We build finished appliances for a large home-goods manufacturer, which reopens our price every year. It wants a small robot that disinfects beds with UV-C light, with no suction.

1. On its own, it covers a 1.8 × 2.0 m mattress within 30 minutes. It must not drive off the edge.
2. It also works beneath a 2 kg quilt, treating both the mattress and the quilt's underside.
3. The same unit can be used by hand, held in one hand with the light toward the bedding. The running gear must then touch neither hand nor bedding.
4. No ozone. The light may burn only toward bedding, never toward a person, and one button stops everything.
5. A child's finger (5.6 mm probe) must not reach a lamp.
6. At most 180 mm across and 60 mm high in either use, and at most 450 g complete.
7. The supply is 3.7 V nominal, as in the rest of the customer's range. It draws at most 3.4 W while driving and runs 2.5 hours on a charge.
8. It charges from a 5 V, 1 A USB-C supply and can feed a phone through USB-A at 5 V, 1 A.
9. Bedding sheds lint and hair, which must not stop the drive.
10. A fall from the bed, 0.5 m on to a hard floor, must not break a lamp.
11. Volume is 50,000 a year. The cost aim is 18 US dollars for parts and assembly in the first year, and 3 % less in each year after. Bought parts should be ones we can requote from several makers.

Processes and suppliers are open.

# The design

**What a bed asks of it**

A mattress of 3.6 m² in 30 minutes is slow work. A swath of 80 mm at 94 mm/s, the unloaded speed, sweeps 0.08 × 0.094 × 1,800 = 13.5 m², almost four times the bed, which leaves room for overlaps and turns.

The quilt is the hard load case. I take 7.5 N of its 20 N as resting on the robot. At a friction of 0.4 it then drags with 3 N. The other cases are a 0.5 m fall (0.4 kg × 9.81 × 0.5 = 2 J) and a finger pressing the button at the rear.

**Two lamps, one above the other**

Under a quilt the light must go up and down, so there are two lamps. UV-C LEDs would survive any fall, but they give several times less UV-C per watt than mercury tubes and cost more, and I have only 3.4 W. I choose 1 W cold-cathode tubes, 4 × 86 mm, in ozone-free quartz.

Side by side, the troughs would need 13 mm more floor between caster and cell. A 180 mm body has that room, but its shells would grow by about 27 %. On some 200 g of mouldings (an estimate) that adds 50 g and uses up the mass allowance. So the lamps lie back to back on one line, with their axes 15.9 mm apart, and the body stays at 160 mm.

**A cover turns the robot into a hand tool**

Without its cover the robot is 42 mm high. A fixed handle with 25 mm of finger room would make 67 mm, over the limit, and would catch the quilt. Instead a bowl-shaped cover closes the underside and carries a flat strap. The whole is then 50 mm high, the wheels are enclosed, and the dome's lamp faces the work.

The cover locks with a 15° twist: three hooks pass through notches in the chassis flange, and two moulded spring fingers hold the turn. The hooks are unevenly spaced, so the cover fits one way only and its magnet always comes under a Hall switch. Logic gates, not firmware, use that signal. They let the dome's lamp burn only face down or with the cover off, and the lower lamp only upright with the cover off.

**Driving on something soft**

Two 30 mm wheels on a 90 mm track steer by their difference in speed. Each has a stock N20 gear motor, rated at 0.045 N m and turning at 60 rpm without load. That torque gives 0.045 / 0.015 = 3 N a wheel, or 6 N against the quilt's 3 N and the drag of soft bedding, which has to be measured.

Grip is the tighter limit. The robot weighs about 290 g without its cover, and the tyres carry some 1.6 N of that. With half the quilt's load they carry 5.4 N and need a friction of 0.56 on cotton. Moulded silicone tyres with cross grooves are meant to give it.

Each gearbox's own bushes bear the wheel. A load of 2.7 N acts 9.1 mm from the gearbox face and bends the shaft with 25 N mm. Even a 2.5 mm round would stay under 20 MPa, so separate bearings aren't worth their cost. Encoders are left out for the same reason, and turns are to be timed.

The axle lies about 27 mm behind the centre of mass, so 77 N mm hold the nose down. The button takes 2.5 N: 60 N mm in its middle, 24 mm behind the axle, but 80 N mm at its rear edge. That lifts the nose, so a 2 N switch is needed (64 N mm).

**A caster meant not to jam**

A fixed skid would be cheaper, but it would plough into bedding in every turn. The caster has 6 mm of trail and a 3 mm stem in a bush 12.9 mm long. The ground lies 19.6 mm below the bush, so a side force F loads the bush's ends with 2.5 F and 1.5 F. Friction could lock the swivel only near 6 / (4 × 1.5) = 1. Steel on PC-ABS has 0.3 to 0.45. Hair and the quilt's weight on the roller add drag, so both have to be tried.

**Quartz in a fall**

The lamp slot weakens the crown, which I estimate gives about 3 mm in the 0.5 m fall. It then pushes on the small sensor board over the upper tube. A land on the trough's rim catches that board 3 mm above the quartz, and silicone mounts hold the tube's ends. The bars in the dome's slot hang 4.6 mm above the quartz, so those 3 mm don't bring them down on it. The lower tube lies only 1.1 mm above the belly's bars, so the belly's give has to be worked out too and that gap widened to suit. Each tube is bought with a 0.2 mm FEP sleeve shrunk on, which the mounts grip.

**Lint, fingers and edges**

The wheel wells stand about 2 mm clear of the tread and 1.5 mm of its sides, with flared mouths. Baffles under the dome lap over them. The belly's lamp slot has a grille with gaps of about 5.1 mm, which stop the 5.6 mm probe. The dome's slot is 8.5 mm wide and, left open, would let the probe reach the upper tube. So twelve bars cross it beside the sensor's thin bridge, with gaps of about 4.7 mm. In each slot the bars shade at least a fifth of the light.

Five infrared pairs look down. The one at the nose sees the edge 32 mm before the roller, which is 0.34 s at full speed. Three pairs look ahead through a dark window, and one looks up to tell whether bedding covers the dome.

**One standard cell**

A 2.6 Ah cell holds 2.6 × 3.7 = 9.6 Wh, or 2.8 hours at 3.4 W; 2.0 Ah would give only 2.2. A protected 18650 is 69 mm long and can't stand in 60 mm, so it lies across the body behind the lamps. A flat pouch would save height, but it is tied to fewer makers. The 18650, the N20 motors and the common plugs can all be requoted each year.

**Moulds for 50,000**

At this volume the plastic pieces are moulded, except the die-cut film under the inverter and the cell's foam pads. Thermoformed shells would need separate brackets for bosses, wells and hooks. Dome, chassis and cover are PC-ABS, chosen for toughness, with outer walls of 2.1 to 2.5 mm and drafted ribs. How brittle UV-C makes bars and troughs has to be tested.

The chassis opens in a straight pull, and most of its tall bosses are cored from the belly. The dome needs two side cores, for the window and the USB openings. One trough tool makes both lamp holders, and hubs, tyres and motor clamps each fit both sides. Hubs and caster fork are acetal, the roller is PA6, and the troughs are flame-retardant PC.

**Wires that stay under the dome**

Nothing electric is fastened to the dome or the cover, and no cable crosses a joint. Flat cables link the main board at the rear with the front, top and inverter boards. The inverter sits at the front beside the lamps, so each tube's high-voltage lead is short. The return lead lies in clips on the trough's back.

**Closing it up, opening it again**

The caster goes in from below and is clipped. These drop in from above: lower lamp, drives, sensor hoods, boards, cell, upper lamp, top board. The cell is plugged in last, and the open robot is tried. Then the dome goes on with four screws from below, and the cover twists on. To change the cell, the dome and the top board come off and the cables over it are moved aside.

**Check against the brief**

1. Bed in 30 minutes: to be tested. The swept area is ample, but the path depends on firmware not yet written, as does stopping at the edge.
2. Under the quilt: to be tested. Rolling drag, grip and the 7.6 mm of ground clearance are the doubts; larger wheels or softer tyres would be the remedy.
3. Hand use: met. Wheels and caster end 16 mm below the seam, inside a closed cover with a hollow 20 mm deep.
4. No ozone: met by the tube's quartz, which blocks the 185 nm line that makes it. Light only toward bedding: missed. With the cover off, only firmware and the upward sensor keep the dome's lamp dark in the open, and an infrared pair takes a hand or face for cloth. The logic gates must also read the surface sensors and, at each slot, a capacitive sensor that tells skin from dry cloth, and cut any lamp that has skin or no cloth before it; the electrode and circuit of that sensor have to be worked out, and its reach past the bars has to be tested. The model below still lacks this gating and can't be released without it. Button stop: to be tested. In hand use it faces the bedding, so its reach has to be tried; a latch must stop the controller from restarting the robot.
5. Finger probe: met. The gaps are about 5.1 mm in the belly and 4.7 mm in the dome, against a probe of 5.6 mm, at the cost of at least a fifth of each lamp's light.
6. Size and mass: met, with 160 mm of 180, 50 mm of 60 and 400 g of 450.
7. Supply: 3.7 V met. The 3.4 W is to be tested: two burning tubes take 2 W and leave 1.4 W for losses, motors and sensors, whose shares must first be worked out. The run time hangs on it and is to be tested too: 2.8 hours at that draw.
8. USB: both sockets are fitted; charging and the 1 A output are to be tested.
9. Lint: to be tested.
10. Fall from 0.5 m: to be tested. A flat fall on the crown from 1 m, as from the hand, can still break a tube. The FEP sleeve on each tube is then meant to hold the splinters and mercury; it takes some UV-C, and its hold and its fit in the mounts have to be tested.
11. Cost: not costed. Shared tools, stock cell and motors, and the missing encoders and bearings serve it. Quotes must show the 18 dollars, the yearly 3 % and second makers for tubes and transformers.

The brief sets no dose. If 15 % of 1 W leaves a tube as UV-C and the bars let four fifths through, the bed gets at most 0.15 × 0.8 × 1,800 / 3.6 = 60 J/m², less what the sleeve takes, so germ kill needs its own test.

design.py (build123d, millimetres) builds the pieces and their assembly, and ends with product, the parts list, where each made piece names the folder of its shop programs. Part 1 of 2:

FILE: design.py
"""UV-C bed robot, 160 mm disc, standing on its handheld cover. The front is toward -y."""
import functools
import math

from build123d import *


# Shells. All heights are measured from the seam between dome and cover.
RADIUS = 80
SEAM = 24  # above the floor
WALL = 2.5
RIM_DRAFT = 2
SEAM_CHAMFER = 0.3
DOME_ARCS = ((16, 62), (60, 75.5))  # radius, and the slope of the normal at its end; the crown closes on the axis
COVER_ARCS = ((18, 66), (60, 77))  # the last arc runs out into the flat under the strap
DRAFT, SHUT_OFF = 0.6, 3.5
RIB = 1.3

# Lamp slot, window and button
SLOT_L, SLOT_W, SLOT_Y = 82, 8.5, -11.5
BRIDGE_W, BRIDGE_TOP = 1.4, 24
DOME_PITCH, DOME_BARS, DOME_BAR_Z, DOME_BAR_H = 6, 13, 19.6, 2.4  # the middle one lies in the bridge; the gaps over the upper tube stop the child's finger too
WINDOW_L, WINDOW_H, WINDOW_Z = 88, 6.2, 7.5
WINDOW_T, WINDOW_PLAY, WINDOW_END_PLAY, WINDOW_LEDGE = 1.4, 0.1, 0.5, 0.9
WINDOW_BACK = -56  # where the window's side core ends
APERTURE_L = 66
STUD_X, STUD_D, STUD_HEAD_D, STUD_HEAD_T = 37, 2, 3.4, 0.6
BUTTON_Y, BUTTON_D = 54, 16
BUTTON_RING_D, BUTTON_RING_W, BUTTON_RING_DEEP = 10, 1.2, 0.3
BUTTON_WALL, BUTTON_PLAY, BUTTON_STEM, BUTTON_FOOT = 1.5, 0.2, 3.6, 14.4  # the switch ends the stroke before the skirt meets the cup
CUP_D, CUP_Z, CUP_T, GATE_ROOM = 19.6, 11.3, 1.4, 3.6  # the button's cup in the dome
LEG_X, LEG_T, LEG_W, LEG_GAP, LEG_ROOT, LEG_PLAY = 7.2, 1.2, 4, 1, 17.2, 0.15
BARB, BARB_H = 0.6, 1.4  # each leg bends 0.45 on its way in, 2.3 % of strain

# Chassis tray
BELLY, FLOOR_T = -8.4, 2.4
FLOOR = BELLY + FLOOR_T
TRAY_R, TRAY_FILLET, TRAY_WALL = 74.1, 6, 2.1
FLANGE_R, FLANGE_T = 77.15, 1.8
KEY_R, KEY_ANGLE, KEY_W = 75.5, 205, 2
GRILLE_BAR, GRILLE_PITCH, GRILLE_BARS = 1.3, 6.4, 12  # the gaps under the lower tube stop a 5.6 mm child's finger

# Thread-forming screws 2.2 and their bosses; the long ones hold dome and motors
SCREW_D, SCREW_L, LONG_SCREW_L, SCREW_HEAD_D, SCREW_HEAD_H = 2.2, 6.5, 8, 4.2, 1.8
PILOT_D, PILOT_DEEP, CLEAR_D, BOSS_D = 1.8, 6.2, 2.6, 5
TALL_PILOT, BOSS_CORE = 6.6, 2.8
POSTS = [(s * x, y) for x, y in ((42, -50), (60, 24)) for s in (1, -1)]
POST_D, POST_BORE, POST_SEAT, POST_TOP = 8.2, 5.4, 4.4, 6

# Twist lock and strap
LUG_ANGLES = (40, 150, 265)  # uneven, so that the magnet comes under the Hall sensor
LOCK_TURN = 15
LUG_R, LUG_T, LUG_POST, LUG_ARM, LUG_TOP, LUG_PLAY = 74.4, 1.6, 6.5, 15, 5.6, 0.3  # the arms hold through 11.5 of the 15 degrees
LUG_CHAMFER, LUG_RAMP = 0.6, 2
MARK_ANGLE, MARK_W, MARK_DEEP = 172.5, 1.2, 0.5  # index marks: one on the dome, "locked" and "open" on the cover
FINGER_R, FINGER_W, FINGER_ROOT, FINGER_TIP, SLIT_W = 75.15, 1.65, -9, 9.7, 1
FINGER_ROOT_T, FINGER_HEEL = 2.4, 4
NUB_Y, NUB_W, NUB_H, NUB_CREST = 8, 3, 1.3, 0.4  # two fingers, each lifted 1 mm on a 45 degree ramp: about 0.5 N m
STRAP_W, STRAP_T, STRAP_X = 25, 1.5, 44
DIMPLE_D, DIMPLE_DEEP = 8, 0.6
STRAP_SEAT, STRAP_SLOT, STRAP_EYE_D, STRAP_GRIP = -19.8, 2.6, 4.2, 0.1  # an empty eye flattens to 2.3 and passes the slot
STRAP_PIN_D, STRAP_PIN_L, STRAP_PIN_Z = 2, 32, STRAP_SEAT + 1.7
MAGNET_AT, MAGNET_D, MAGNET_T, MAGNET_TOP = (-18, 55), 10, 4, -8.8  # 8 mT at the Hall switch, which needs 4.5

# Lamps: the trough's sizes are taken from the tube's axis, z toward the opening
TUBE_D, TUBE_L, TUBE_PIN_D, TUBE_PIN_L = 4, 86, 0.6, 2
SLEEVE_T = 0.2  # FEP, shrunk on the tube to hold splinters and mercury
MOUNT_X, MOUNT_L, MOUNT_W, MOUNT_H, MOUNT_GRIP, LEAD_D = 39.5, 7, 7, 6, 0.4, 1.4
TROUGH_RIM, TROUGH_FLOOR, TROUGH_BASE, TROUGH_SLOPE = MOUNT_H / 2, -3.6, 3.8, 65
TROUGH_END_DROP = 0.5  # the end walls stay clear of the dome
EAR_X, EAR_Y, EAR_W, EAR_SEAT = 51.2, 4.5, 6, -MOUNT_H / 2  # the ears lie crosswise, so that the upper lamp's posts pass the lower lamp
LEAD_CLIP_X, LEAD_CLIP_L, LEAD_CLIP_T, LEAD_CLIP_H, LEAD_PINCH = 22, 4, 1.3, 2.2, 0.1
LEAD_CLIP_SHIFT = 3  # off the middle, so that the clips of the two troughs pass each other
REFLECTOR_T, REFLECTOR_L, REFLECTOR_SIDE, REFLECTOR_BEND = 0.3, 78.4, 6.4, 0.5
LAND_L, LAND_H, LAND_Y = 4, 2, 5.7  # a land on the rim bears the top board well above the tube, so that the dome can give in a fall
TOP_LAMP_Z, LOW_LAMP_Z = 13, -2.9
COLLAR_Z = TOP_LAMP_Z + TROUGH_RIM + 0.4

# Drive: N20 gear motors and wheels
AXLE_Y, AXLE_Z, TRACK = 30, -1, 90  # 27 behind the centre of mass: 77 N mm hold the nose down against the button's 60
WHEEL_D, WHEEL_W, TREAD_H, TREADS, TREAD_GAP, TYRE_STRETCH = 30, 12, 0.9, 24, 1.6, 0.5
HUB_D, HUB_WALL, HUB_BOSS_D, HUB_RIDGE_H, HUB_RIDGE_W, HUB_NOSE, SPOKES = 25, 1.5, 6.4, 0.6, 2.6, 1, 6
WELL_L, WELL_W, WELL_WALL, WELL_CORNER, WELL_FLARE, SHAFT_SLOT = 35, 15, 1.5, 3, 1, 4.6  # 2 clear of the stretched tread, 1.5 of its sides
BAFFLE_L, BAFFLE_H, BAFFLE_GAP = 28, 2.5, 0.8  # it passes the clamp's tongue, which stands proud of the well
MOTOR_X = TRACK / 2 - WELL_W / 2 - WELL_WALL - 0.1
MOTOR_W, MOTOR_H, MOTOR_GEARS, MOTOR_CAN, MOTOR_TAGS = 12, 10, 9, 15, 3
MOTOR_BOSS_D, MOTOR_BOSS_H, MOTOR_TAG_Y = 4, 0.8, 4
SHAFT_D, SHAFT_FLAT, SHAFT_L = 3, 2.5, 10
BORE_PLAY, GUIDE, CRUSH, CRUSH_L, CRUSH_RIB = 0.1, 0.02, 0.1, 2.5, 0.3  # a side; the hub goes on with about the 30 N that the gearbox bears
SHAFT_IN_HUB = MOTOR_X + SHAFT_L - (TRACK - WHEEL_W) / 2
CLAMP_Z, CLAMP_T, CLAMP_L = AXLE_Z + MOTOR_H / 2, 1.8, 12
CLAMP_X, CLAMP_SCREW_Y, TONGUE_TOP, CHEEK_L = MOTOR_X - 4.4, 9.9, 17.8, 16.5

# Caster
CASTER_Y, TRAIL = -37, 6
ROLLER_D, ROLLER_W, ROLLER_WALL = 14, 9.2, 1.5
PIN_D, PIN_L, KNURL_D, KNURL_L, KNURL_TEETH = 2, 14, 2.2, 2, 12
ROLLER_Z = AXLE_Z - WHEEL_D / 2 + ROLLER_D / 2
FORK_D, FORK_Z, FORK_T, FORK_GAP, FORK_HUB_D, THRUST_D = 26, -0.4, 1.9, 9.6, 6.4, 5
RECESS_D, RECESS_TOP, BUSH_D, BUSH_TOP, BUSH_PLAY = 30, 3.6, 6.6, 16.5, 0.2
STEM_D, STEM_HEAD_D, STEM_HEAD_T, STEM_TOP, STEM_CHAMFER = 3, 5, 1, 19, 0.3
GROOVE_D, GROOVE_W, GROOVE_Z, CLIP_D, CLIP_T = 2.3, 0.65, BUSH_TOP + 0.4, 6, 0.6  # DIN 6799 2.3

# Protected 18650 cell; the pads on its ends take up packs of 68 to 70, and keep it in the open chassis
CELL_D, CELL_L, CELL_Y, CELL_Z = 18.6, 69, 5, 3.6
SADDLES_X, SADDLE_FRONT, SADDLE_REAR, SADDLE_TOP = (7, 24), -4.6, 18.3, -0.4
STOP_W, STOP_TOP, STOP_RAMP, GUSSET_L = 7, 11, 1.6, 6
PAD_X, PAD_L, PAD_W, PAD_T, PAD_CORNER, PAD_SQUEEZE = 17, 12, 7, 4, 1, 1.2

# Boards, all drawn about the robot's axis
BOARD_HOLE = CLEAR_D
MAIN_TOP, MAIN_T = 7.2, 1.2
MAIN_SIDE = [(28.6, 16.3), (28.6, 43.5), (33.5, 47), (38, 55.5), (20.5, 67.3)]
MAIN_HOLES = [(0, 32), (24.5, 45), (-24.5, 45)]
PORT_X, PORT_Y, PORT_CORNER, TAB_W, TAB_OUT = 10, 69, 1, 11.2, 0.7
USB_A = dict(w=13.1, h=5.7, long=10, lift=-3.45, pins=11.4, mouth=(16.6, 8.4))  # USB 2.0 type A, sunk in the board, with no lips at its mouth
USB_C = dict(w=8.94, h=3.16, long=6.8, lift=0.1, pins=3.4, mouth=(12.8, 6.9))  # USB type C
USB_A_LEGS = [*((x, 0, 0.9) for x in (-3.5, -1, 1, 3.5)), *((s * 8.2, y, 1.1) for s in (1, -1) for y in (-4, -7.8))]
MAIN_RIBS = [(0, BUTTON_Y - 3, 8), (PORT_X, 55, 7), (-PORT_X, 64.5, 5)]  # x, y, length: they bear the pushes on button and ports
SWITCH_W, SWITCH_H, SWITCH_BODY, SWITCH_KNOB, SWITCH_TRAVEL = 6, 5, 3.5, 3.5, 1.3
SWITCH_PRELOAD = 0.3  # the long stroke takes up the tolerances of dome, chassis and board, and holds the button against its barbs
BUTTON_TRAVEL = SWITCH_TRAVEL - SWITCH_PRELOAD
JST = {"XH top": dict(pitch=2.5, end=2.45, thick=5.75, long=7, mouth=(0, -0.5, 7), out=(0, 0, 1), hole=0.95),
       "PH top": dict(pitch=2, end=1.95, thick=4.5, long=6, mouth=(0, -0.55, 6), out=(0, 0, 1), hole=0.75),
       "ZH top": dict(pitch=1.5, end=1.5, thick=3.5, long=4.5, mouth=(0, -0.45, 4.5), out=(0, 0, 1), hole=0.75),
       "ZH side": dict(pitch=1.5, end=1.5, thick=3.5, long=4.5, mouth=(0, -5.5, 1.75), out=(0, -1, 0), hole=0),
       "BH side": dict(pitch=3.5, end=2.4, thick=3.4, long=7, mouth=(0, -8, 1.7), out=(0, -1, 0), hole=0)}
JST_WALL, PLUG_OUT, PLUG_GRIP, SOCKET_ROW = 0.55, 2, 0.04, 20.4
SOCKETS = {"cell": ("XH top", 3, 22.3, SOCKET_ROW, 0), "left motor": ("PH top", 2, 12, SOCKET_ROW, 0), "right motor": ("PH top", 2, 4.2, SOCKET_ROW, 0),
           "inverter": ("ZH top", 5, -5, SOCKET_ROW, 0), "front": ("ZH top", 10, -19.2, SOCKET_ROW, 0), "top": ("ZH top", 4, 0, 25.6, 180)}  # kind, ways, x, y, turn
INVERTER_Z, INVERTER_T = 7.5, 1
INVERTER_SIDE = [(3.8, -26.8), (3.8, -20), (37, -20), (41, -27.2), (51.5, -27.2), (51.5, -40), (47.5, -43.5), (33, -43.5), (27.5, -49.5)]
INVERTER_HOLES, INVERTER_RIB, BUSH_HOLE = [(s * 24.5, -43.5) for s in (1, -1)], (30, -23), 9
LAMP_SOCKET, LAMP_SOCKET_AT, FEED_AT = ("BH side", 2), (45.5, -37), (0, -46)
CREEP_W, CREEP_END = 1, -32.3  # a slot between each lamp socket's pads makes their creepage 8 mm
TRANSFORMER_AT, TRANSFORMER_L, TRANSFORMER_W, TRANSFORMER_H = (24.7, -30), 18, 10, 6.5
TRANSFORMER_LEGS = [*((-9.6, y) for y in (-4, -2, 0, 2, 4)), (9.6, -3.5), (9.6, 3.5)]  # primary with its tap, feedback; secondary
FILM_T, FILM_CORNER, FILM_NOTCH = 0.25, 0.8, (5.5, -44.6)
FILM_HOLES = [*((x, y, 3) for x, y in INVERTER_HOLES), (0, CASTER_Y, BUSH_HOLE)]
# The front board is an arc: its places are an angle from the nose and a radius
FRONT_Z, FRONT_T, FRONT_IN, FRONT_OUT, FRONT_ENDS = 0.3, 1.2, 55, 69.2, (-95, 79)
FRONT_STEP, FRONT_STEP_IN = 66, 58.5  # its ends narrow, to pass the lamps
FRONT_SCREWS, FRONT_SOCKET_AT = ((-91, 63.5), (-31, 65.5), (31, 65.5), (75, 63.5)), (-79, 63.5)
EYE_ANGLES, EYE_R, EYE_X, GLOW_ANGLE = (-20, 0, 20), 67.5, 3.2, -10
SCREEN_R, SCREEN_L = 71.7, 4
# Edge sensors: at the nose, 32 before the roller; at the sides, 4.6 outside the tyres; and one behind each wheel, under the main board
EDGE_R, EDGE_ANGLES, REAR_ANGLES = 63, (-62, 0, 62), (-153, 153)
SHROUD_L, SHROUD_W, SHROUD_LIP, SHROUD_PLAY = 16, 7, 1.2, 0.2
CHAMBER_X, CHAMBER_L, CHAMBER_W = 3.7, 6, 4.8
# The top board crosses the upper trough under the slot's bridge
TOP_Z, TOP_T, TOP_SCREW_Y, TOP_EYE_X = TOP_LAMP_Z + TROUGH_RIM + LAND_H + 0.1, 0.8, -23, 2.8
TOP_SIDE = [(4.9, -26.5), (4.9, -5), (5.8, -3.7), (5.8, 4)]
TOP_RIB_Y, TOP_RIB_L, TOP_RIB_PLAY, TOP_RIB_Z = -2, 2.8, 0.1, TOP_Z - 1  # two ribs of the dome keep it from turning on its screw
TOP_RAMP_W, TOP_RAMP_H = 1.5, 2.5  # their ramps bring it into line before the bridge comes down between its sensors
TOP_SOCKET, TOP_SOCKET_Y = ("ZH side", 4), -1.7

BOTTOM = (Align.CENTER, Align.CENTER, Align.MIN)
TOP = (Align.CENTER, Align.CENTER, Align.MAX)
SIDES = (1, -1)


def on_arc(angle, radius):
    """A place so many degrees from the nose, with its -y outward."""
    return Rot(0, 0, angle) * Pos(0, -radius)


EDGE_PLACES = [on_arc(a, EDGE_R) for a in EDGE_ANGLES]
REAR_PLACES = [on_arc(a, EDGE_R) for a in REAR_ANGLES]
FRONT_HOLES = [tuple(on_arc(*place).position)[:2] for place in FRONT_SCREWS]
TALL_BOSSES = [([(s * EAR_X, SLOT_Y + s * EAR_Y) for s in SIDES], TOP_LAMP_Z + EAR_SEAT - RIB), (MAIN_HOLES, MAIN_TOP - MAIN_T), (INVERTER_HOLES, INVERTER_Z)]
DRIVE_PLACES = [Pos(0, AXLE_Y) * Rot(0, 0, a) for a in (0, 180)]
LUG_PLACES = [Rot(0, 0, a) for a in LUG_ANGLES]
FINGER_PLACES = [Rot(0, 0, a) for a in (0, 180)]
KEY_PLACE = Rot(0, 0, KEY_ANGLE) * Pos(KEY_R, 0)
SOCKET_PLACES = {name: Pos(x, y) * Rot(0, 0, turn) for name, (_, _, x, y, turn) in SOCKETS.items()}
TRANSFORMER_PLACES = [Pos(s * TRANSFORMER_AT[0], TRANSFORMER_AT[1]) * Rot(0, 0, a) for s, a in zip(SIDES, (0, 180))]
LAMP_SOCKET_PLACES = [Pos(s * LAMP_SOCKET_AT[0], LAMP_SOCKET_AT[1]) * Rot(0, 0, 180) for s in SIDES]
TOP_SOCKET_PLACE = Pos(0, TOP_SOCKET_Y) * Rot(0, 0, 180)
USB_A_PLACE = Pos(PORT_X, PORT_Y - USB_A["pins"]) * Rot(0, 0, 180)
USB_C_PLACE = Pos(-PORT_X, PORT_Y - USB_C["pins"]) * Rot(0, 0, 180)


def polar(radius, angle):
    return Vector(radius * math.cos(math.radians(angle)), radius * math.sin(math.radians(angle)))


@functools.cache
def lens(way, inset=0):
    """The solid dome (way 1) or cover (way -1), smaller all round by inset."""
    point, start, arcs = Vector(RADIUS, 0), RIM_DRAFT, []
    for radius, end in (*(DOME_ARCS if way > 0 else COVER_ARCS), (None, 90)):
        if radius is None:
            radius = point.X / polar(1, start).X if way > 0 else (SEAM - STRAP_T - point.Y) / (1 - polar(1, start).Y)
        centre = point - polar(radius, start)
        first = start if arcs else math.degrees(math.asin(-centre.Y / (radius - inset)))
        arcs.append([centre + polar(radius - inset, a) for a in (first, (first + end) / 2, end)])
        point, start = centre + polar(radius, end), end
    arcs = [[(round(p.X, 9), way * p.Y) for p in arc] for arc in arcs]
    pole = arcs[-1][-1]
    with BuildPart() as body:
        with BuildSketch(Plane.XZ):
            with BuildLine():
                for arc in arcs:
                    ThreePointArc(*arc)
                Polyline(pole, *([(0, pole[1])] if way < 0 else []), (0, 0), arcs[0][0])
            make_face()
        revolve()
    return body.part.rotate(Axis.Z, 100)


def prism(length, width, z0, z1, corner=0, draft=DRAFT):
    """A rib, boss or pocket about the z axis: these sizes at z0, narrowing toward z1."""
    with BuildPart() as body:
        with BuildSketch(Plane((0, 0, z0), x_dir=(1, 0, 0), z_dir=(0, 0, z1 - z0))):
            if corner == width / 2:
                Circle(corner) if length == width else SlotOverall(length, width)
            else:
                RectangleRounded(length, width, corner) if corner else Rectangle(length, width)
        extrude(amount=abs(z1 - z0), taper=draft)
    return body.part


def peg(diameter, z0, z1, draft=DRAFT):
    return prism(diameter, diameter, z0, z1, diameter / 2, draft)


def boss(root, tip):
    return peg(BOSS_D + 2 * abs(tip - root) * math.tan(math.radians(DRAFT)), root, tip)


def pilot(mouth, way, deep=PILOT_DEEP):
    """The cored hole of a screw, with its lead-in."""
    with BuildPart() as hole:
        add(peg(PILOT_D + 0.04, mouth, mouth + way * deep, 0.5))
        add(peg(SCREW_D + 0.2, mouth, mouth + way * 0.4, 40))
    return hole.part


def along_y(solid, x, z):
    """Lays a prism so that its z runs along +y."""
    return solid.moved(Pos(x, 0, z) * Rot(-90, 0, 0))


def window_outline(play=0, end_play=0):
    return along_y(prism(WINDOW_L - 2 * end_play, WINDOW_H - 2 * play, -RADIUS - 1, WINDOW_BACK, WINDOW_H / 2 - play, 0.5), 0, WINDOW_Z)


def window_recess():
    """What the front side core leaves in the dome: rebate, aperture and the holes of the studs."""
    high = WINDOW_H - 2 * WINDOW_LEDGE
    with BuildPart() as recess:
        add(window_outline())
        add(lens(1, WINDOW_T), mode=Mode.SUBTRACT)
        add(along_y(prism(APERTURE_L, high, -RADIUS - 1, WINDOW_BACK - 8, high / 2, 0.5), 0, WINDOW_Z))
        for s in SIDES:
            add(along_y(peg(STUD_D + 0.25, -RADIUS, WINDOW_BACK - 4, 0), s * STUD_X, WINDOW_Z))
    return recess.part


def port_mouths():
    """The openings that take the grips of the two USB plugs."""
    return [along_y(prism(usb["mouth"][0] + 0.2, usb["mouth"][1] + 0.2, RADIUS + 1, PORT_Y + 0.1, PORT_CORNER), x, MAIN_TOP + usb["lift"] + usb["h"] / 2)
            for usb, x in ((USB_A, PORT_X), (USB_C, -PORT_X))]


def dome_slot():
    return prism(SLOT_L + 0.1, SLOT_W + 0.1, SEAM + 4, COLLAR_Z, SLOT_W / 2 + 0.05).moved(Pos(0, SLOT_Y))


def button_cup():
    return peg(BUTTON_D + 2 * BUTTON_PLAY + 0.3, SEAM + 2, CUP_Z + CUP_T)


def index_marks(way):
    """Grooves that run out from the seam, on the dome (way 1) or the cover (way -1)."""
    angles = [MARK_ANGLE] if way > 0 else [MARK_ANGLE, MARK_ANGLE + LOCK_TURN]
    return [prism(2 * MARK_DEEP + 0.1, MARK_W, way * 5, 0).moved(Rot(0, 0, a) * Pos(RADIUS, 0)) for a in angles]


def top_board_rib(root):
    """Hangs from the dome beside the top board's +x edge, with a ramp at its tip."""
    edge, tip = TOP_SIDE[-1][0] + TOP_RIB_PLAY, TOP_RIB_Z - TOP_RAMP_H
    with BuildPart() as rib:
        with Locations((edge + TOP_RIB_L / 2, 0)):
            add(prism(TOP_RIB_L, RIB + 0.1, root, tip))
        with BuildSketch(Plane.XZ):
            Polygon((edge, TOP_RIB_Z), (edge, tip), (edge + TOP_RAMP_W, tip), align=None)
        extrude(amount=RIB, both=True, mode=Mode.SUBTRACT)
    return rib.part


def make_dome():
    high = SEAM + 2
    with BuildPart() as dome:
        # Inside: bosses, collars and ribs, cut off in the wall
        with Locations(*DRIVE_PLACES), Locations((MOTOR_X - RIB / 2 - BAFFLE_GAP, 0)):
            add(prism(RIB + 0.2, BAFFLE_L, high, CUP_Z))  # laps over the wheel well's top, against lint
        add(lens(1, WALL + BAFFLE_H), mode=Mode.SUBTRACT)
        with Locations(*POSTS):
            add(boss(high, POST_TOP))
        with Locations((0, SLOT_Y)):
            add(prism(SLOT_L + 5, SLOT_W + 3.2, high, COLLAR_Z, SLOT_W / 2 + 1.6))
        with Locations((0, TOP_RIB_Y)), PolarLocations(0, 2):
            add(top_board_rib(high))
        with Locations((0, BUTTON_Y)):
            add(peg(CUP_D, high, CUP_Z))
        pad = CELL_Z + CELL_D / 2 + PAD_T - PAD_SQUEEZE
        with Locations(*[(s * PAD_X, CELL_Y) for s in SIDES]):  # press the cell's pads
            add(prism(PAD_L - 0.6, PAD_W - 0.6, high, pad, 1.5))
            add(prism(PAD_L - 0.8 - 2 * RIB, PAD_W - 0.8 - 2 * RIB, pad, high, 0.5), mode=Mode.SUBTRACT)
        with Locations((0, PORT_Y - RIB / 2)):
            add(prism(2 * PORT_X + 21, RIB + 0.1, high * 0.6, FLANGE_T + 0.3, draft=0.5))  # wall round the sockets
        for usb, x in ((USB_A, PORT_X), (USB_C, -PORT_X)):
            with Locations((x, PORT_Y)):
                add(prism(usb["w"] + 0.9, 5, FLANGE_T, MAIN_TOP + usb["lift"] + usb["h"] + 0.4), mode=Mode.SUBTRACT)
        with Locations((-PORT_X, PORT_Y)):
            add(prism(TAB_W + 2 * TAB_OUT, 5, FLANGE_T, MAIN_TOP + 0.3), mode=Mode.SUBTRACT)
        with Locations(KEY_PLACE * Pos(2, 0)):
            add(prism(4, KEY_W + 0.2, high / 2, 0.2))  # clocks the dome on the chassis
        add(lens(1, WALL / 2), mode=Mode.INTERSECT)
        # Shell
        with BuildPart():
            add(lens(1))
            chamfer(edges().filter_by(GeomType.CIRCLE).sort_by(Axis.Z)[0], SEAM_CHAMFER)
            add(lens(1, WALL), mode=Mode.SUBTRACT)
        add(index_marks(1), mode=Mode.SUBTRACT)
        # Lamp slot; its bridge stands between the top sensor's emitter and receiver
        add(dome_slot(), mode=Mode.SUBTRACT)
        with Locations((0, SLOT_Y)):
            add(prism(BRIDGE_W + 0.1, SLOT_W + 1, COLLAR_Z, BRIDGE_TOP))
            Box(2 * TOP_SIDE[0][0] + 1, SLOT_W + 5, TOP_Z + TOP_T + 0.4, align=BOTTOM, mode=Mode.SUBTRACT)
            with GridLocations(DOME_PITCH, 0, DOME_BARS, 1):
                add(prism(GRILLE_BAR, SLOT_W + 1, DOME_BAR_Z, DOME_BAR_Z + DOME_BAR_H))
        # The button's cup; its legs snap through the slot in the floor, which also keys it
        with Locations((0, BUTTON_Y)):
            add(button_cup(), mode=Mode.SUBTRACT)
            add(prism(2 * (LEG_X + LEG_PLAY), LEG_W + 2 * BUTTON_PLAY, CUP_Z, CUP_Z + CUP_T, draft=0), mode=Mode.SUBTRACT)
            with Locations((0, (GATE_ROOM - BUTTON_D) / 2)):  # room for the gate's stub under the button's skirt
                add(peg(GATE_ROOM, CUP_Z, CUP_Z + CUP_T, 0), mode=Mode.SUBTRACT)
        add(window_recess(), mode=Mode.SUBTRACT)
        add(port_mouths(), mode=Mode.SUBTRACT)
        with Locations(*POSTS):
            add(pilot(POST_TOP, 1, PILOT_DEEP + 1), mode=Mode.SUBTRACT)
    return dome.part


def window_studs(diameter, outer, inner):
    """Both studs' stretch between two depths under the dome's skin."""
    with BuildPart() as studs:
        for s in SIDES:
            add(along_y(peg(diameter, -RADIUS, WINDOW_BACK + 8, 0), s * STUD_X, WINDOW_Z))
        add(lens(1, outer), mode=Mode.INTERSECT)
        add(lens(1, inner), mode=Mode.SUBTRACT)
    return studs.part


def make_front_window(staked=True):
    with BuildPart() as window:
        add(window_outline(WINDOW_PLAY, WINDOW_END_PLAY))
        add(lens(1), mode=Mode.INTERSECT)
        add(lens(1, WINDOW_T), mode=Mode.SUBTRACT)
        if staked:  # studs, melted over inside the dome
            add(window_studs(STUD_D, WINDOW_T / 2, WALL + STUD_HEAD_T / 2))
            add(window_studs(STUD_HEAD_D, WALL, WALL + STUD_HEAD_T))
        else:
            add(window_studs(STUD_D, WINDOW_T / 2, WALL + STUD_HEAD_T * (STUD_HEAD_D / STUD_D) ** 2))
    return window.part


def leg_windows():
    """The gaps in the button's skirt, in which its legs bend."""
    return [prism(BUTTON_D / 2, LEG_W + 2 * LEG_GAP, CUP_Z, LEG_ROOT).moved(Pos(s * BUTTON_D / 2, 0)) for s in SIDES]


def make_button():
    """About its axis; the top follows the dome. It goes in from outside and is captive before the dome is put on."""
    def skin(depth):
        return lens(1, depth).moved(Pos(0, -BUTTON_Y))
    high, tip = SEAM, CUP_Z - BARB_H
    with BuildPart() as button:
        add(peg(BUTTON_D + 0.1, BUTTON_FOOT, high))
        add(skin(0), mode=Mode.INTERSECT)
        with BuildPart(mode=Mode.SUBTRACT):  # ring in its face
            add(peg(BUTTON_RING_D + BUTTON_RING_W, BUTTON_FOOT, high, 0))
            add(peg(BUTTON_RING_D - BUTTON_RING_W, BUTTON_FOOT, high, 0), mode=Mode.SUBTRACT)
            add(skin(BUTTON_RING_DEEP), mode=Mode.SUBTRACT)
        # Hollow, stem and two barbed legs
        with BuildPart(mode=Mode.SUBTRACT):
            add(peg(BUTTON_D - 2 * BUTTON_WALL + 0.1, BUTTON_FOOT, high))
            add(skin(BUTTON_WALL + BUTTON_RING_DEEP), mode=Mode.INTERSECT)
        add(leg_windows(), mode=Mode.SUBTRACT)
        with BuildPart():
            with BuildSketch(Plane.XZ):
                Polygon((LEG_X - LEG_T, tip), (LEG_X - 0.1, tip), (LEG_X + BARB, CUP_Z - 0.3), (LEG_X + BARB, CUP_Z), (LEG_X, CUP_Z), (LEG_X, high), (LEG_X - LEG_T - 0.15, high), align=None)
                mirror(about=Plane.YZ)
            extrude(amount=LEG_W, both=True)
            add(prism(BUTTON_D + 2, LEG_W + 0.2, high, tip, draft=0.5), mode=Mode.INTERSECT)
            with Locations(Rot(0, 0, 0), Rot(0, 0, 90)):
                add(prism(BUTTON_STEM, RIB, high, MAIN_TOP + SWITCH_H - SWITCH_PRELOAD, draft=0.5))
            add(skin(BUTTON_WALL), mode=Mode.INTERSECT)
    return button.part


def lug_notch():
    """A lug's way through the flange, flush with the tray's wall; its two ends are the lock's stops."""
    with BuildPart() as notch:
        with BuildSketch(Plane.XZ):
            with Locations((TRAY_R, 0)):
                Rectangle(RADIUS - TRAY_R, FLANGE_T, align=Align.MIN)
        revolve(axis=Axis((0, 0, 0), (0, 0, -1)), revolution_arc=LOCK_TURN + math.degrees((LUG_POST + LUG_PLAY / 2) / TRAY_R))
        with BuildSketch(Plane.YZ.offset(TRAY_R)):  # lead-in for the lug's arm
            Polygon((-0.5, FLANGE_T - 0.75), (1, FLANGE_T), (-0.5, FLANGE_T), align=None)
        extrude(amount=RADIUS - TRAY_R)
    return notch.part


def lug():
    """An L on its foot, curved with the rim. Its top is chamfered inside and ramped at both ends, so that it finds its notch and rides out of a wrong one."""
    lean, deep, throat = math.tan(math.radians(DRAFT)), -10, FLANGE_T + LUG_PLAY
    with BuildPart() as hook:
        with BuildSketch(Plane.XZ):
            Polygon((LUG_R + deep * lean, deep), (RADIUS, deep), (RADIUS, 0), (LUG_R + LUG_T, 0), (LUG_R + LUG_T - LUG_TOP * lean, LUG_TOP),
                    (LUG_R + LUG_CHAMFER, LUG_TOP), (LUG_R + LUG_TOP * lean, LUG_TOP - 2 * LUG_CHAMFER), align=None)
        revolve()
        with BuildSketch(Plane.YZ):
            Polygon((-LUG_POST + deep * lean, deep), (LUG_ARM - deep * lean, deep), (LUG_ARM, 0), (-LUG_PLAY / 2, 0), (-LUG_PLAY / 2, throat), (LUG_ARM - 0.1, throat),
                    (LUG_ARM - 0.12, LUG_TOP - LUG_RAMP), (LUG_ARM - 2 * LUG_RAMP, LUG_TOP), (2 * LUG_RAMP - LUG_POST, LUG_TOP), (LUG_TOP * lean - LUG_POST, LUG_TOP - LUG_RAMP), align=None)
        extrude(amount=RADIUS, dir=(1, 0, 0), mode=Mode.INTERSECT)
        add(lens(1, WALL + LUG_PLAY) + lens(-1, WALL / 2), mode=Mode.INTERSECT)  # its back follows the dome, its foot ends in the cover's wall
    return hook.part


def flange_strip(inner, outer, start, end):
    """The room over the seam between two radii, and two places along y."""
    with BuildPart() as strip:
        with BuildSketch():
            Circle(outer)
            Circle(inner, mode=Mode.SUBTRACT)
            with Locations((0, start)):
                Rectangle(RADIUS + 1, end - start, align=Align.MIN, mode=Mode.INTERSECT)
        extrude(amount=FINGER_ROOT_T + 1)
    return strip.part


def spring_finger():
    """Thickest at its root, with the nub under its tip."""
    heel = FINGER_ROOT - FINGER_HEEL
    with BuildPart() as finger:
        with BuildSketch(Plane.YZ):
            Polygon((heel, 0), (FINGER_TIP, 0), (FINGER_TIP, FLANGE_T), (FINGER_ROOT, FINGER_ROOT_T), (heel, FLANGE_T - 0.4), align=None)
        extrude(amount=RADIUS, dir=(1, 0, 0))
        add(flange_strip(FINGER_R, FINGER_R + FINGER_W, heel - 1, FINGER_TIP + 1), mode=Mode.INTERSECT)
        with BuildSketch(Plane.YZ.offset(FINGER_R - 0.25)):
            Polygon(*[(NUB_Y + s * wide / 2, z) for s in SIDES for wide, z in ((NUB_CREST, -NUB_H), (NUB_W, 0))[::s]], align=None)
        extrude(amount=FINGER_W - 0.4, dir=(1, 0, 0))
    return finger.part


def well_flare():
    """The chamfer round a wheel well's mouth."""
    return prism(WELL_W + 2 * WELL_FLARE, WELL_L + 2 * WELL_FLARE, BELLY, BELLY + WELL_FLARE + 0.3, WELL_CORNER + WELL_FLARE, 45)


def boss_cores():
    """The tall bosses are cored from the belly, so that their pilots stay short."""
    return [peg(BOSS_CORE, BELLY, top - TALL_PILOT - RIB).moved(Pos(x, y)) for spots, top in TALL_BOSSES for x, y in spots]


def make_chassis():
    root, lean, under_main = FLOOR - 0.5, math.tan(math.radians(RIM_DRAFT)), MAIN_TOP - MAIN_T
    with BuildPart() as chassis:
        # Wheel wells and the screens between the forward emitters and receivers, up to the dome
        with Locations(*DRIVE_PLACES), Locations((TRACK / 2, 0)):
            add(prism(WELL_W + 2 * WELL_WALL + 0.2, WELL_L + 2 * WELL_WALL + 0.2, root, SEAM, WELL_CORNER + WELL_WALL, 0.5))
        with Locations(*[on_arc(a, SCREEN_R) for a in EYE_ANGLES]):
            add(prism(RIB + 0.2, SCREEN_L, FLOOR + 2.5, SEAM / 2, draft=0.5))
        add(lens(1, WALL + 0.4) + peg(2 * TRAY_R - 2, BELLY, 0.5, 0), mode=Mode.INTERSECT)
        # Tray and flange
        with BuildSketch(Plane.XZ) as section:
            inner = TRAY_R - TRAY_WALL
            Polygon((0, BELLY), (TRAY_R + BELLY * lean, BELLY), (TRAY_R, 0), (FLANGE_R, 0), (FLANGE_R, FLANGE_T - 0.4), (FLANGE_R - 0.4, FLANGE_T),
                    (inner + FLANGE_T * lean, FLANGE_T), (inner + FLOOR * lean, FLOOR), (0, FLOOR), align=None)
            for z, radius in ((BELLY, TRAY_FILLET), (FLOOR, TRAY_FILLET - TRAY_WALL)):
                fillet([v for v in section.vertices() if abs(v.Y - z) < 0.01 and v.X > inner - 1], radius)
        revolve()
        with Locations(*[on_arc(a, SCREEN_R - 1) for a in EYE_ANGLES]):
            add(prism(RIB + 0.3, SCREEN_L - 1.6, root, FLOOR + 3, draft=0.5))  # the screens' feet, in the tray's fillet
        with Locations(*DRIVE_PLACES):
            with Locations((TRACK / 2, 0)):
                add(prism(WELL_W + 0.45, WELL_L + 0.45, SEAM, BELLY - 1, WELL_CORNER + 0.2, 0.5), mode=Mode.SUBTRACT)
                add(well_flare(), mode=Mode.SUBTRACT)
            with Locations((MOTOR_X + 1, 0)):
                add(prism(4, SHAFT_SLOT + 0.4, SEAM, AXLE_Z - SHAFT_SLOT / 2, draft=0.5), mode=Mode.SUBTRACT)
            # Motor cradle: two cheeks, a rear stop and the clamp's bosses
            with Locations(*[(MOTOR_X - CHEEK_L / 2 + 0.6, s * (MOTOR_W + RIB + 0.3) / 2) for s in SIDES]):
                add(prism(CHEEK_L, RIB + 0.2, root, CLAMP_Z - 0.5))
            with Locations((MOTOR_X - MOTOR_GEARS - MOTOR_CAN - RIB / 2 - 0.2, 0)):
                add(prism(RIB, MOTOR_W - 3, root, AXLE_Z - 2.8))
            with Locations(*[(CLAMP_X, s * CLAMP_SCREW_Y) for s in SIDES]):
                add(boss(root, CLAMP_Z))
                add(pilot(CLAMP_Z, -1, CLAMP_Z - FLOOR), mode=Mode.SUBTRACT)
        # Posts of the dome's screws
        with Locations(*POSTS):
            add(peg(POST_D + 0.2, root, POST_TOP))
            add(peg(POST_BORE, BELLY, POST_SEAT), mode=Mode.SUBTRACT)
            add(peg(CLEAR_D, POST_SEAT, POST_TOP, 0), mode=Mode.SUBTRACT)
        # Caster recess and bush; the top board's post stands on its roof
        roof = RECESS_TOP + TRAY_WALL
        with Locations((0, TOP_SCREW_Y)):
            add(boss(RECESS_TOP + 0.5, TOP_Z))
            add(pilot(TOP_Z, -1, TOP_Z - roof), mode=Mode.SUBTRACT)
        with Locations((0, CASTER_Y)):
            add(peg(RECESS_D + 4, root, roof, 1))
            add(peg(BUSH_D, RECESS_TOP, BUSH_TOP))
            add(peg(RECESS_D, BELLY, RECESS_TOP, 1), mode=Mode.SUBTRACT)
            add(peg(STEM_D + BUSH_PLAY, RECESS_TOP, BUSH_TOP, 0), mode=Mode.SUBTRACT)
            add(peg(STEM_D + 0.8, RECESS_TOP, RECESS_TOP + 0.4, 45), mode=Mode.SUBTRACT)
        # Lamp slot with its grille
        with BuildSketch(Plane((0, SLOT_Y, BELLY))):
            SlotOverall(SLOT_L, SLOT_W)
            with GridLocations(GRILLE_PITCH, 0, GRILLE_BARS, 1):
                Rectangle(GRILLE_BAR, SLOT_W + 1, mode=Mode.SUBTRACT)
            Rectangle(GRILLE_PITCH - GRILLE_BAR, LAND_Y + RIB / 2 + 0.3, align=(Align.CENTER, Align.MIN))  # the middle gap takes the trough's land
        extrude(amount=FLOOR_T, mode=Mode.SUBTRACT)
        # Cell saddles, whose rear horns bear the main board's edge
        with BuildPart():
            for front, top in ((SADDLE_FRONT, SADDLE_TOP), (CELL_Y, under_main)):
                with Locations(*[(s * x, (front + SADDLE_REAR) / 2) for s in SIDES for x in SADDLES_X]):
                    add(prism(RIB + 0.2, SADDLE_REAR - front, root, top))
            with Locations((0, CELL_Y, CELL_Z)):
                Cylinder(CELL_D / 2, CELL_L, rotation=(0, 90, 0), mode=Mode.SUBTRACT)
                add(prism(CELL_L, CELL_D + 0.6, CELL_D / 2, -1, draft=1), mode=Mode.SUBTRACT)
        # End stops with a lead-in for the pads, and gussets for a fall from the bed
        with Locations((0, CELL_Y)), PolarLocations(CELL_L / 2 + PAD_T - PAD_SQUEEZE, 2):
            with Locations((RIB / 2, 0)):
                add(prism(RIB + 0.3, STOP_W, root, STOP_TOP, draft=0.5))
            with Locations(*[(GUSSET_L / 2 + 0.3, s * (STOP_W / 2 - RIB)) for s in SIDES]):
                add(prism(GUSSET_L, RIB + 0.2, root, STOP_TOP - 2 * STOP_RAMP, draft=0.5))
            with Locations(Pos(0, 0, STOP_TOP) * Rot(0, 20, 0)):
                Box(1.2, STOP_W + 1, 4 * STOP_RAMP, mode=Mode.SUBTRACT)
        # Bosses of lamps and boards
        for spots, top in (([(s * EAR_X, SLOT_Y - s * EAR_Y) for s in SIDES], LOW_LAMP_Z - EAR_SEAT), (FRONT_HOLES, FRONT_Z), *TALL_BOSSES):
            with Locations(*spots):
                add(boss(root, top))
                add(pilot(top, -1, min(top - FLOOR + 0.2, TALL_PILOT)), mode=Mode.SUBTRACT)
        add(boss_cores(), mode=Mode.SUBTRACT)
        for x, y, length, top in (*((*rib, under_main) for rib in MAIN_RIBS), *((s * INVERTER_RIB[0], INVERTER_RIB[1], 6, INVERTER_Z) for s in SIDES)):
            with Locations((x, y)):
                add(prism(length, RIB + 0.2, root, top))
        with Locations(*EDGE_PLACES, *REAR_PLACES):
            add(prism(SHROUD_L + 0.3, SHROUD_W + 0.3, BELLY, FLOOR, 1.6, 0), mode=Mode.SUBTRACT)
        with Locations(KEY_PLACE * Pos(1.7, 0)):
            add(prism(4, KEY_W + 0.3, 0, FLANGE_T, draft=0), mode=Mode.SUBTRACT)
        # Twist lock: notches for the lugs, and two spring fingers whose nubs drop behind ribs of the cover
        with Locations(*LUG_PLACES):
            add(lug_notch(), mode=Mode.SUBTRACT)
        with Locations(*FINGER_PLACES):
            add(flange_strip(FINGER_R - SLIT_W, RADIUS, FINGER_ROOT, FINGER_TIP + SLIT_W), mode=Mode.SUBTRACT)
            add(spring_finger())
    return chassis.part


def sprue_dimple():
    """Sinks the sprue's stub under the strap."""
    return peg(DIMPLE_D, STRAP_T - SEAM, STRAP_T - SEAM + DIMPLE_DEEP, 45)


def make_cover():
    low = -SEAM
    with BuildPart() as cover:
        # Inside: detent ribs and magnet boss, cut off in the wall
        with Locations(*FINGER_PLACES), Locations((FINGER_R + 2.3, NUB_Y + (NUB_W + RIB) / 2)):
            add(prism(6, RIB + 0.2, -10, -SEAM_CHAMFER))
        with Locations(MAGNET_AT):
            add(peg(MAGNET_D + 3.4, low, MAGNET_TOP))
            add(peg(MAGNET_D + 0.25, MAGNET_TOP, MAGNET_TOP - MAGNET_T), mode=Mode.SUBTRACT)
            add(peg(MAGNET_D - 1, MAGNET_TOP, low), mode=Mode.SUBTRACT)
        add(lens(-1, WALL / 2), mode=Mode.INTERSECT)
        with BuildPart():
            add(lens(-1))
            chamfer(edges().filter_by(GeomType.CIRCLE).sort_by(Axis.Z)[-1], SEAM_CHAMFER)
            add(lens(-1, WALL), mode=Mode.SUBTRACT)
        add(index_marks(-1), mode=Mode.SUBTRACT)
        with Locations(*[(s * STRAP_X, 0) for s in SIDES]):  # the strap's slots; its eyes lie sunk, clear of the tyres
            add(prism(STRAP_SLOT, STRAP_W + 0.8, STRAP_SEAT + 0.5, low, 0.3), mode=Mode.SUBTRACT)
            add(prism(STRAP_EYE_D + 1.4, STRAP_PIN_L + 1, STRAP_SEAT, STRAP_SEAT + WALL, 1, -5), mode=Mode.SUBTRACT)
        add(sprue_dimple(), mode=Mode.SUBTRACT)
        with Locations(*LUG_PLACES):  # they stand above the rim, where side cores reach them
            add(lug())
    return cover.part


def make_strap():
    """About the middle of its outer face. Of 30 Shore A, it lies flat and stretches over the hand with about 10 N; a pin in each eye bridges the cover's slot."""
    eye, out, inside = SEAM + STRAP_PIN_Z, STRAP_X + STRAP_T / 2, STRAP_X - STRAP_T / 2
    with BuildPart() as strap:
        with BuildSketch(Plane.XZ) as section:
            Polygon((-out, 0), (out, 0), (out, eye), (inside, eye), (inside, STRAP_T), (-inside, STRAP_T), (-inside, eye), (-out, eye), align=None)
            fillet(section.vertices().group_by(Axis.Y)[0], STRAP_T)
            with Locations(*[(s * STRAP_X, eye) for s in SIDES]):
                Circle(STRAP_EYE_D / 2)
                Circle((STRAP_PIN_D - STRAP_GRIP) / 2, mode=Mode.SUBTRACT)
        extrude(amount=STRAP_W / 2, both=True)
    return strap.part


def trough_section(wall):
    """The outline of the trough's hollow, or of its outside."""
    slope = math.radians(TROUGH_SLOPE)
    base = TROUGH_BASE / 2 + wall * math.tan(slope / 2)
    rim = base + (TROUGH_RIM - TROUGH_FLOOR + wall) / math.tan(slope)
    return [(-base, TROUGH_FLOOR - wall), (base, TROUGH_FLOOR - wall), (rim, TROUGH_RIM), (-rim, TROUGH_RIM)]


def trough_body(wall):
    """Hollow or outside of the trough's middle, with drafted ends."""
    with BuildPart() as body:
        with BuildSketch(Plane.YZ):
            Polygon(*trough_section(wall), align=None)
        extrude(amount=EAR_X, both=True)
        add(prism(2 * (MOUNT_X + 0.2 + wall), 20, TROUGH_RIM, TROUGH_FLOOR - wall - 1), mode=Mode.INTERSECT)
    return body.part


def lead_notch():
    return prism(2.4, 4, TROUGH_RIM, -LEAD_D / 2 - 0.3, draft=SHUT_OFF)


def make_lamp_trough():
    end = MOUNT_X + MOUNT_L
    with BuildPart() as trough:
        add(trough_body(RIB))
        with PolarLocations(end, 2):  # each end: the mount's box, an ear, and an end wall that leans away from the ear
            with Locations((0.6 - MOUNT_L / 2, 0)):
                add(prism(MOUNT_L + RIB + 0.2, MOUNT_W + 2 * RIB + 0.1, TROUGH_RIM, EAR_SEAT - RIB))
            with BuildSketch(Plane.XY.offset(EAR_SEAT), mode=Mode.PRIVATE) as ear:
                SlotCenterPoint(((EAR_X - end + 0.5) / 2, (EAR_Y + 1) / 2), (EAR_X - end, EAR_Y), EAR_W)
            add(extrude(ear.sketch, -RIB, mode=Mode.PRIVATE))
            add(prism(2 * RIB + 0.4, MOUNT_W, EAR_SEAT, TROUGH_RIM))
            with Locations((RIB, 0)):
                add(prism(2 * (RIB + TROUGH_END_DROP), 2 * MOUNT_W, TROUGH_RIM, TROUGH_RIM - TROUGH_END_DROP, draft=SHUT_OFF), mode=Mode.SUBTRACT)
            with Locations((-MOUNT_L / 2, 0)):
                add(prism(MOUNT_L + 0.15, MOUNT_W + 0.05, TROUGH_RIM, EAR_SEAT), mode=Mode.SUBTRACT)
        add(trough_body(0), mode=Mode.SUBTRACT)
        with Locations((0, -LAND_Y)):
            add(prism(LAND_L, RIB, TROUGH_RIM, TROUGH_RIM + LAND_H))
        with Locations(*[(s * (end - 1.5), MOUNT_W / 2 + 1) for s in SIDES]):
            add(lead_notch(), mode=Mode.SUBTRACT)
        with Locations(*[(s * EAR_X, s * EAR_Y) for s in SIDES]):
            Hole(CLEAR_D / 2)
        with Locations((LEAD_CLIP_SHIFT, 0)), GridLocations(2 * LEAD_CLIP_X, LEAD_D - LEAD_PINCH + LEAD_CLIP_T, 2, 2):  # ribs on its back pinch the return lead
            add(prism(LEAD_CLIP_L, LEAD_CLIP_T, TROUGH_FLOOR - RIB, TROUGH_FLOOR - RIB - LEAD_CLIP_H))
    return trough.part


def reflector_base():
    """Half the flat between the reflector's bends."""
    return TROUGH_BASE / 2 - (REFLECTOR_BEND + REFLECTOR_T) * math.tan(math.radians(TROUGH_SLOPE / 2))


def make_reflector():
    """About the middle of its underside."""
    centre = Vector(reflector_base(), REFLECTOR_BEND + REFLECTOR_T)
    with BuildPart() as reflector:
        with BuildSketch(Plane.YZ):
            with BuildLine():
                bends = [CenterArc(centre, radius, -90, TROUGH_SLOPE) for radius in (REFLECTOR_BEND + REFLECTOR_T, REFLECTOR_BEND)]
                side = polar(REFLECTOR_SIDE, TROUGH_SLOPE)
                Polyline(bends[0] @ 1, bends[0] @ 1 + side, bends[1] @ 1 + side, bends[1] @ 1)
                Polyline(bends[1] @ 0, (0, REFLECTOR_T), (0, 0), bends[0] @ 0)
            make_face()
            mirror(about=Plane.YZ)
        extrude(amount=REFLECTOR_L / 2, both=True)
    return reflector.part


def make_lamp_mount():
    """Along z from the face that the tube enters; the lead leaves toward +y."""
    with BuildPart() as mount:
        Box(MOUNT_H, MOUNT_W + 0.2, MOUNT_L, align=BOTTOM)
        fillet(mount.edges().filter_by(Axis.Z), 0.6)
        Cylinder((TUBE_D + 2 * SLEEVE_T - MOUNT_GRIP) / 2, TUBE_L / 2 - MOUNT_X, align=BOTTOM, mode=Mode.SUBTRACT)
        Cylinder(LEAD_D / 2, MOUNT_L, align=BOTTOM, mode=Mode.SUBTRACT)
        with Locations((0, MOUNT_W / 2 - 1, MOUNT_L)):
            Box(LEAD_D - 0.2, MOUNT_W, 2.8, align=TOP, mode=Mode.SUBTRACT)  # grips the lead, so that no pull reaches the tube's pin
    return mount.part


def make_tube():
    with BuildPart() as tube:
        Cylinder(TUBE_D / 2 + SLEEVE_T, TUBE_L, rotation=(0, 90, 0))  # drawn in one with its sleeve
        fillet(tube.edges().filter_by(GeomType.CIRCLE), 0.8)
        Cylinder(TUBE_PIN_D / 2, TUBE_L + 2 * TUBE_PIN_L, rotation=(0, 90, 0))
    return tube.part


def make_gear_motor():
    """N20: the gearbox's face on z = 0, the shaft toward +z."""
    end = -MOTOR_GEARS - MOTOR_CAN
    with BuildPart() as motor:
        Box(MOTOR_W, MOTOR_H, 1.5, align=TOP)
        with Locations((0, 0, 1 - MOTOR_GEARS)):
            Box(MOTOR_W, MOTOR_H, 1, align=TOP)
        with Locations(*[(s * (MOTOR_W / 2 - 1.1), s * (1.1 - MOTOR_H / 2), -0.5) for s in SIDES]):
            Cylinder(1, MOTOR_GEARS - 1, align=TOP)
        with Locations((-1.8, -1.8, 0.8 - MOTOR_GEARS)):
            Cylinder(2.9, 3.2, align=BOTTOM)  # a middle gear
        Cylinder(MOTOR_BOSS_D / 2, MOTOR_BOSS_H, align=BOTTOM)
        Cylinder(SHAFT_D / 2 + 0.03, 4, mode=Mode.SUBTRACT)
        with BuildSketch(Plane.XY.offset(-MOTOR_GEARS)):
            Circle(MOTOR_W / 2)
            Rectangle(MOTOR_W + 1, MOTOR_H, mode=Mode.INTERSECT)
        extrude(amount=-MOTOR_CAN)
        with Locations((0, 0, end)):
            Cylinder(2.5, 1, align=TOP)
            with Locations(*[(s * MOTOR_TAG_Y, 0) for s in SIDES]):
                Box(0.4, 1.8, MOTOR_TAGS, align=TOP)
    return motor.part


def make_motor_shaft():
    with BuildPart() as shaft:
        with Locations((0, 0, -4.5)):
            Cylinder(SHAFT_D / 2, SHAFT_L + 4.5, align=BOTTOM)
        with Locations((0, SHAFT_FLAT, MOTOR_BOSS_H + 0.2)):
            Box(SHAFT_D, SHAFT_D, SHAFT_L, align=BOTTOM, mode=Mode.SUBTRACT)
        with BuildSketch(Plane.XY.offset(-4.5)):
            Circle(3.3)
            with PolarLocations(3.5, 22):
                Rectangle(0.9, 0.5)  # teeth of the last gear
        extrude(amount=2.8)
    return shaft.part

def make_motor_clamp():
    """About the middle between its screws, on its seat."""
    wall = MOTOR_X - CLAMP_X - 0.2
    with BuildPart() as clamp:
        with BuildSketch():
            SlotCenterToCenter(2 * CLAMP_SCREW_Y, BOSS_D + 0.4, rotation=90)
            with Locations((wall - CLAMP_L / 2, 0)):
                RectangleRounded(CLAMP_L, MOTOR_W + 1, 1)
            with Locations(*[(0, s * CLAMP_SCREW_Y) for s in SIDES]):
                Circle(CLEAR_D / 2, mode=Mode.SUBTRACT)
        extrude(amount=CLAMP_T)
        with Locations((wall + 0.7, 0)):  # tongue that shuts the shaft's slot in the well
            add(prism(WELL_WALL + 0.2, SHAFT_SLOT - 0.4, 0, TONGUE_TOP - CLAMP_Z, draft=0.5))
    return clamp.part


def hub_ridge(radius):
    """The section of the ridge that keeps the tyre on."""
    half = HUB_RIDGE_W / 2
    return [(radius + r, WHEEL_W / 2 + z) for r, z in ((0, -half), (HUB_RIDGE_H, HUB_RIDGE_H - half), (HUB_RIDGE_H, half - HUB_RIDGE_H), (0, half))]


def make_wheel_hub():
    """Along z from its inner face. Should it walk along the shaft, its nose meets the well's wall before the tyre does."""
    rim, disc = HUB_D / 2, WHEEL_W - HUB_WALL
    with BuildPart() as hub:
        with BuildSketch(Plane.XZ):
            Polygon((0, 0), (HUB_BOSS_D / 2 - 0.1, 0), (HUB_BOSS_D / 2, disc), (rim - HUB_WALL - 0.1, disc), (rim - HUB_WALL, 0), (rim - 0.06, 0),
                    *hub_ridge(rim), (rim - 0.06, WHEEL_W), (HUB_BOSS_D / 2, WHEEL_W), (HUB_BOSS_D / 2 - 0.3, WHEEL_W + HUB_NOSE),
                    (1.8, WHEEL_W + HUB_NOSE), (1.6, SHAFT_IN_HUB + HUB_WALL), (0, SHAFT_IN_HUB + HUB_WALL), align=None)
        revolve()
        with PolarLocations((rim + HUB_BOSS_D / 2 - HUB_WALL) / 2, SPOKES, 30):
            add(prism(rim - HUB_BOSS_D / 2 - 0.5, 1.15, disc + 0.2, 2, draft=0.5))
        with BuildSketch():  # D bore for the N20 shaft
            Circle(SHAFT_D / 2 + BORE_PLAY)
            with Locations((0, SHAFT_FLAT)):
                Rectangle(SHAFT_D, SHAFT_D, mode=Mode.SUBTRACT)
        extrude(amount=SHAFT_IN_HUB, mode=Mode.SUBTRACT)
        for crush, long in ((GUIDE, SHAFT_IN_HUB - 0.5), (CRUSH, CRUSH_L)):  # two ribs guide the shaft, and at its end press it on to the flat
            with BuildSketch(Plane.XY.offset(SHAFT_IN_HUB)):
                with PolarLocations(SHAFT_D / 2 - crush + CRUSH_RIB, 2, 210, 240):
                    RegularPolygon(CRUSH_RIB, 4)
            extrude(amount=-long)
        add(peg(SHAFT_D + 0.6, 0, 0.5, 45), mode=Mode.SUBTRACT)
    return hub.part


def make_tyre():
    """As moulded, 4 % under the hub."""
    seat, out = HUB_D / 2 - TYRE_STRETCH, WHEEL_D / 2
    with BuildPart() as tyre:
        with BuildSketch(Plane.XZ) as section:
            Polygon((seat, 0), (out, 0), (out, WHEEL_W), (seat, WHEEL_W), *hub_ridge(seat)[::-1], align=None)
            fillet(section.vertices().group_by(Axis.X)[-1], 1.4)
        revolve()
        with BuildSketch():
            with PolarLocations(out, TREADS, 180 / TREADS):
                RectangleRounded(2 * TREAD_H, TREAD_GAP, 0.5)
        extrude(amount=WHEEL_W, mode=Mode.SUBTRACT)
    return tyre.part


def make_caster_fork():
    """About the swivel axis, on the plate's underside."""
    drop, eye, shoulder = ROLLER_Z - FORK_Z, PIN_D / 2 + 2, RECESS_TOP - FORK_Z - (FORK_HUB_D - THRUST_D) / 2
    with BuildPart() as fork:
        with BuildSketch(Plane.YZ):
            with Locations((TRAIL, drop)):
                Circle(eye)
            Polygon((TRAIL - 3 * eye, 0.1), (TRAIL - eye * 0.82, drop - eye * 0.5), (TRAIL + eye * 0.98, drop - eye * 0.1), (TRAIL + 1.4 * eye, 0.1), align=None)
        extrude(amount=FORK_D, both=True)
        with BuildPart(mode=Mode.INTERSECT):
            with Locations(*[(s * (FORK_GAP + FORK_T + 0.2) / 2, 0) for s in SIDES]):
                add(prism(FORK_T + 0.2, FORK_D, 0.1, drop - eye - 1))
        Cylinder(FORK_D / 2, FORK_T, align=BOTTOM)
        add(peg(FORK_HUB_D, FORK_T, shoulder))
        add(peg(FORK_HUB_D - 0.1, shoulder, RECESS_TOP - FORK_Z, 45))  # a small thrust face turns easily
        Hole((STEM_D - 0.08) / 2)
        add(peg(STEM_D + 0.6, 0, 0.4, 45), mode=Mode.SUBTRACT)
        with Locations((0, TRAIL, drop)):
            Cylinder(PIN_D / 2, FORK_D, rotation=(0, 90, 0), mode=Mode.SUBTRACT)
    return fork.part


def make_caster_roller():
    out, half, bore = ROLLER_D / 2, ROLLER_W / 2, PIN_D / 2 + 0.1
    with BuildPart() as roller:
        with BuildSketch(Plane.XZ):
            with BuildLine():
                RadiusArc((out, 0), (out - 0.7, half - 0.4), -12.9)
                Polyline((out - 0.7, half - 0.4), (out - ROLLER_WALL - 0.4, half - 0.4), (out - ROLLER_WALL - 0.5, ROLLER_WALL / 2), (bore + ROLLER_WALL + 0.1, ROLLER_WALL / 2),
                         (bore + ROLLER_WALL, half), (bore + 0.3, half), (bore, half - 0.3), (bore, 0), (out, 0))
            make_face()
            mirror(about=Plane.XZ)
        revolve()
    return roller.part


def make_caster_stem():
    """From the underside of its head."""
    # The knurl that is rolled where it sits in the fork is left plain
    with BuildPart() as stem:
        Cylinder(STEM_HEAD_D / 2, STEM_HEAD_T, align=TOP)
        Cylinder(STEM_D / 2, STEM_TOP - FORK_Z, align=BOTTOM)
        rims = stem.edges().filter_by(GeomType.CIRCLE).sort_by(Axis.Z)
        chamfer([rims[0], rims[-1]], STEM_CHAMFER)
        with BuildSketch(Plane.XY.offset(GROOVE_Z - FORK_Z)):
            Circle(STEM_D)
            Circle(GROOVE_D / 2, mode=Mode.SUBTRACT)
        extrude(amount=GROOVE_W, mode=Mode.SUBTRACT)
    return stem.part


def make_e_clip():
    with BuildPart() as clip:
        with BuildSketch():
            Circle(CLIP_D / 2)
            Circle(GROOVE_D / 2, mode=Mode.SUBTRACT)
            with Locations((CLIP_D / 2, 0)):
                Rectangle(CLIP_D, GROOVE_D - 0.5, mode=Mode.SUBTRACT)
        extrude(amount=CLIP_T)
    return clip.part


def make_roller_pin():
    """Knurled at the end that goes in last."""
    with BuildPart() as pin:
        Cylinder(PIN_D / 2, PIN_L)
        chamfer(pin.edges().filter_by(GeomType.CIRCLE), 0.2)
        with BuildSketch(Plane.XY.offset(PIN_L / 2 - 0.2)):
            with PolarLocations(KNURL_D / 2 - 0.2, KNURL_TEETH):
                RegularPolygon(0.2, 4)
        extrude(amount=0.2 - KNURL_L)
    return pin.part


def make_round(diameter, length, edge):
    """Magnet, pin or cell, standing on z = 0."""
    with BuildPart() as piece:
        Cylinder(diameter / 2, length, align=BOTTOM)
        chamfer(piece.edges().filter_by(GeomType.CIRCLE), edge)
    return piece.part


def make_screw(length):
    with BuildPart() as screw:
        with BuildSketch(Plane.XZ) as section:
            Polygon((0, -length), (0.2, -length), (SCREW_D / 2, 0.8 * SCREW_D - length), (SCREW_D / 2, 0), (SCREW_HEAD_D / 2, 0), (SCREW_HEAD_D / 2, SCREW_HEAD_H), (0, SCREW_HEAD_H), align=None)
            fillet(section.vertices().group_by(Axis.X)[-1].sort_by(Axis.Y)[-1], 0.8)
        revolve()
        with Locations(*[Pos(0, 0, SCREW_HEAD_H) * Rot(0, 0, a) for a in (0, 90)]):
            Box(2.2, 0.5, 1, align=TOP, mode=Mode.SUBTRACT)
    return screw.part


def make_cell_pad():
    with BuildPart() as pad:
        with BuildSketch():
            RectangleRounded(PAD_L, PAD_W, PAD_CORNER)
        extrude(amount=PAD_T)
    return pad.part


def both_sides(side, between=()):
    """An outline from its +x half."""
    return [*side, *between, *((-x, y) for x, y in side[::-1])]


def pin_row(kind, ways):
    return [(k - (ways - 1) / 2) * JST[kind]["pitch"] for k in range(ways)]


def arc_corners(radius, start, end):
    steps = math.ceil(abs(end - start) / 4)
    return [tuple(on_arc(start + (end - start) * k / steps, radius).position)[:2] for k in range(steps + 1)]
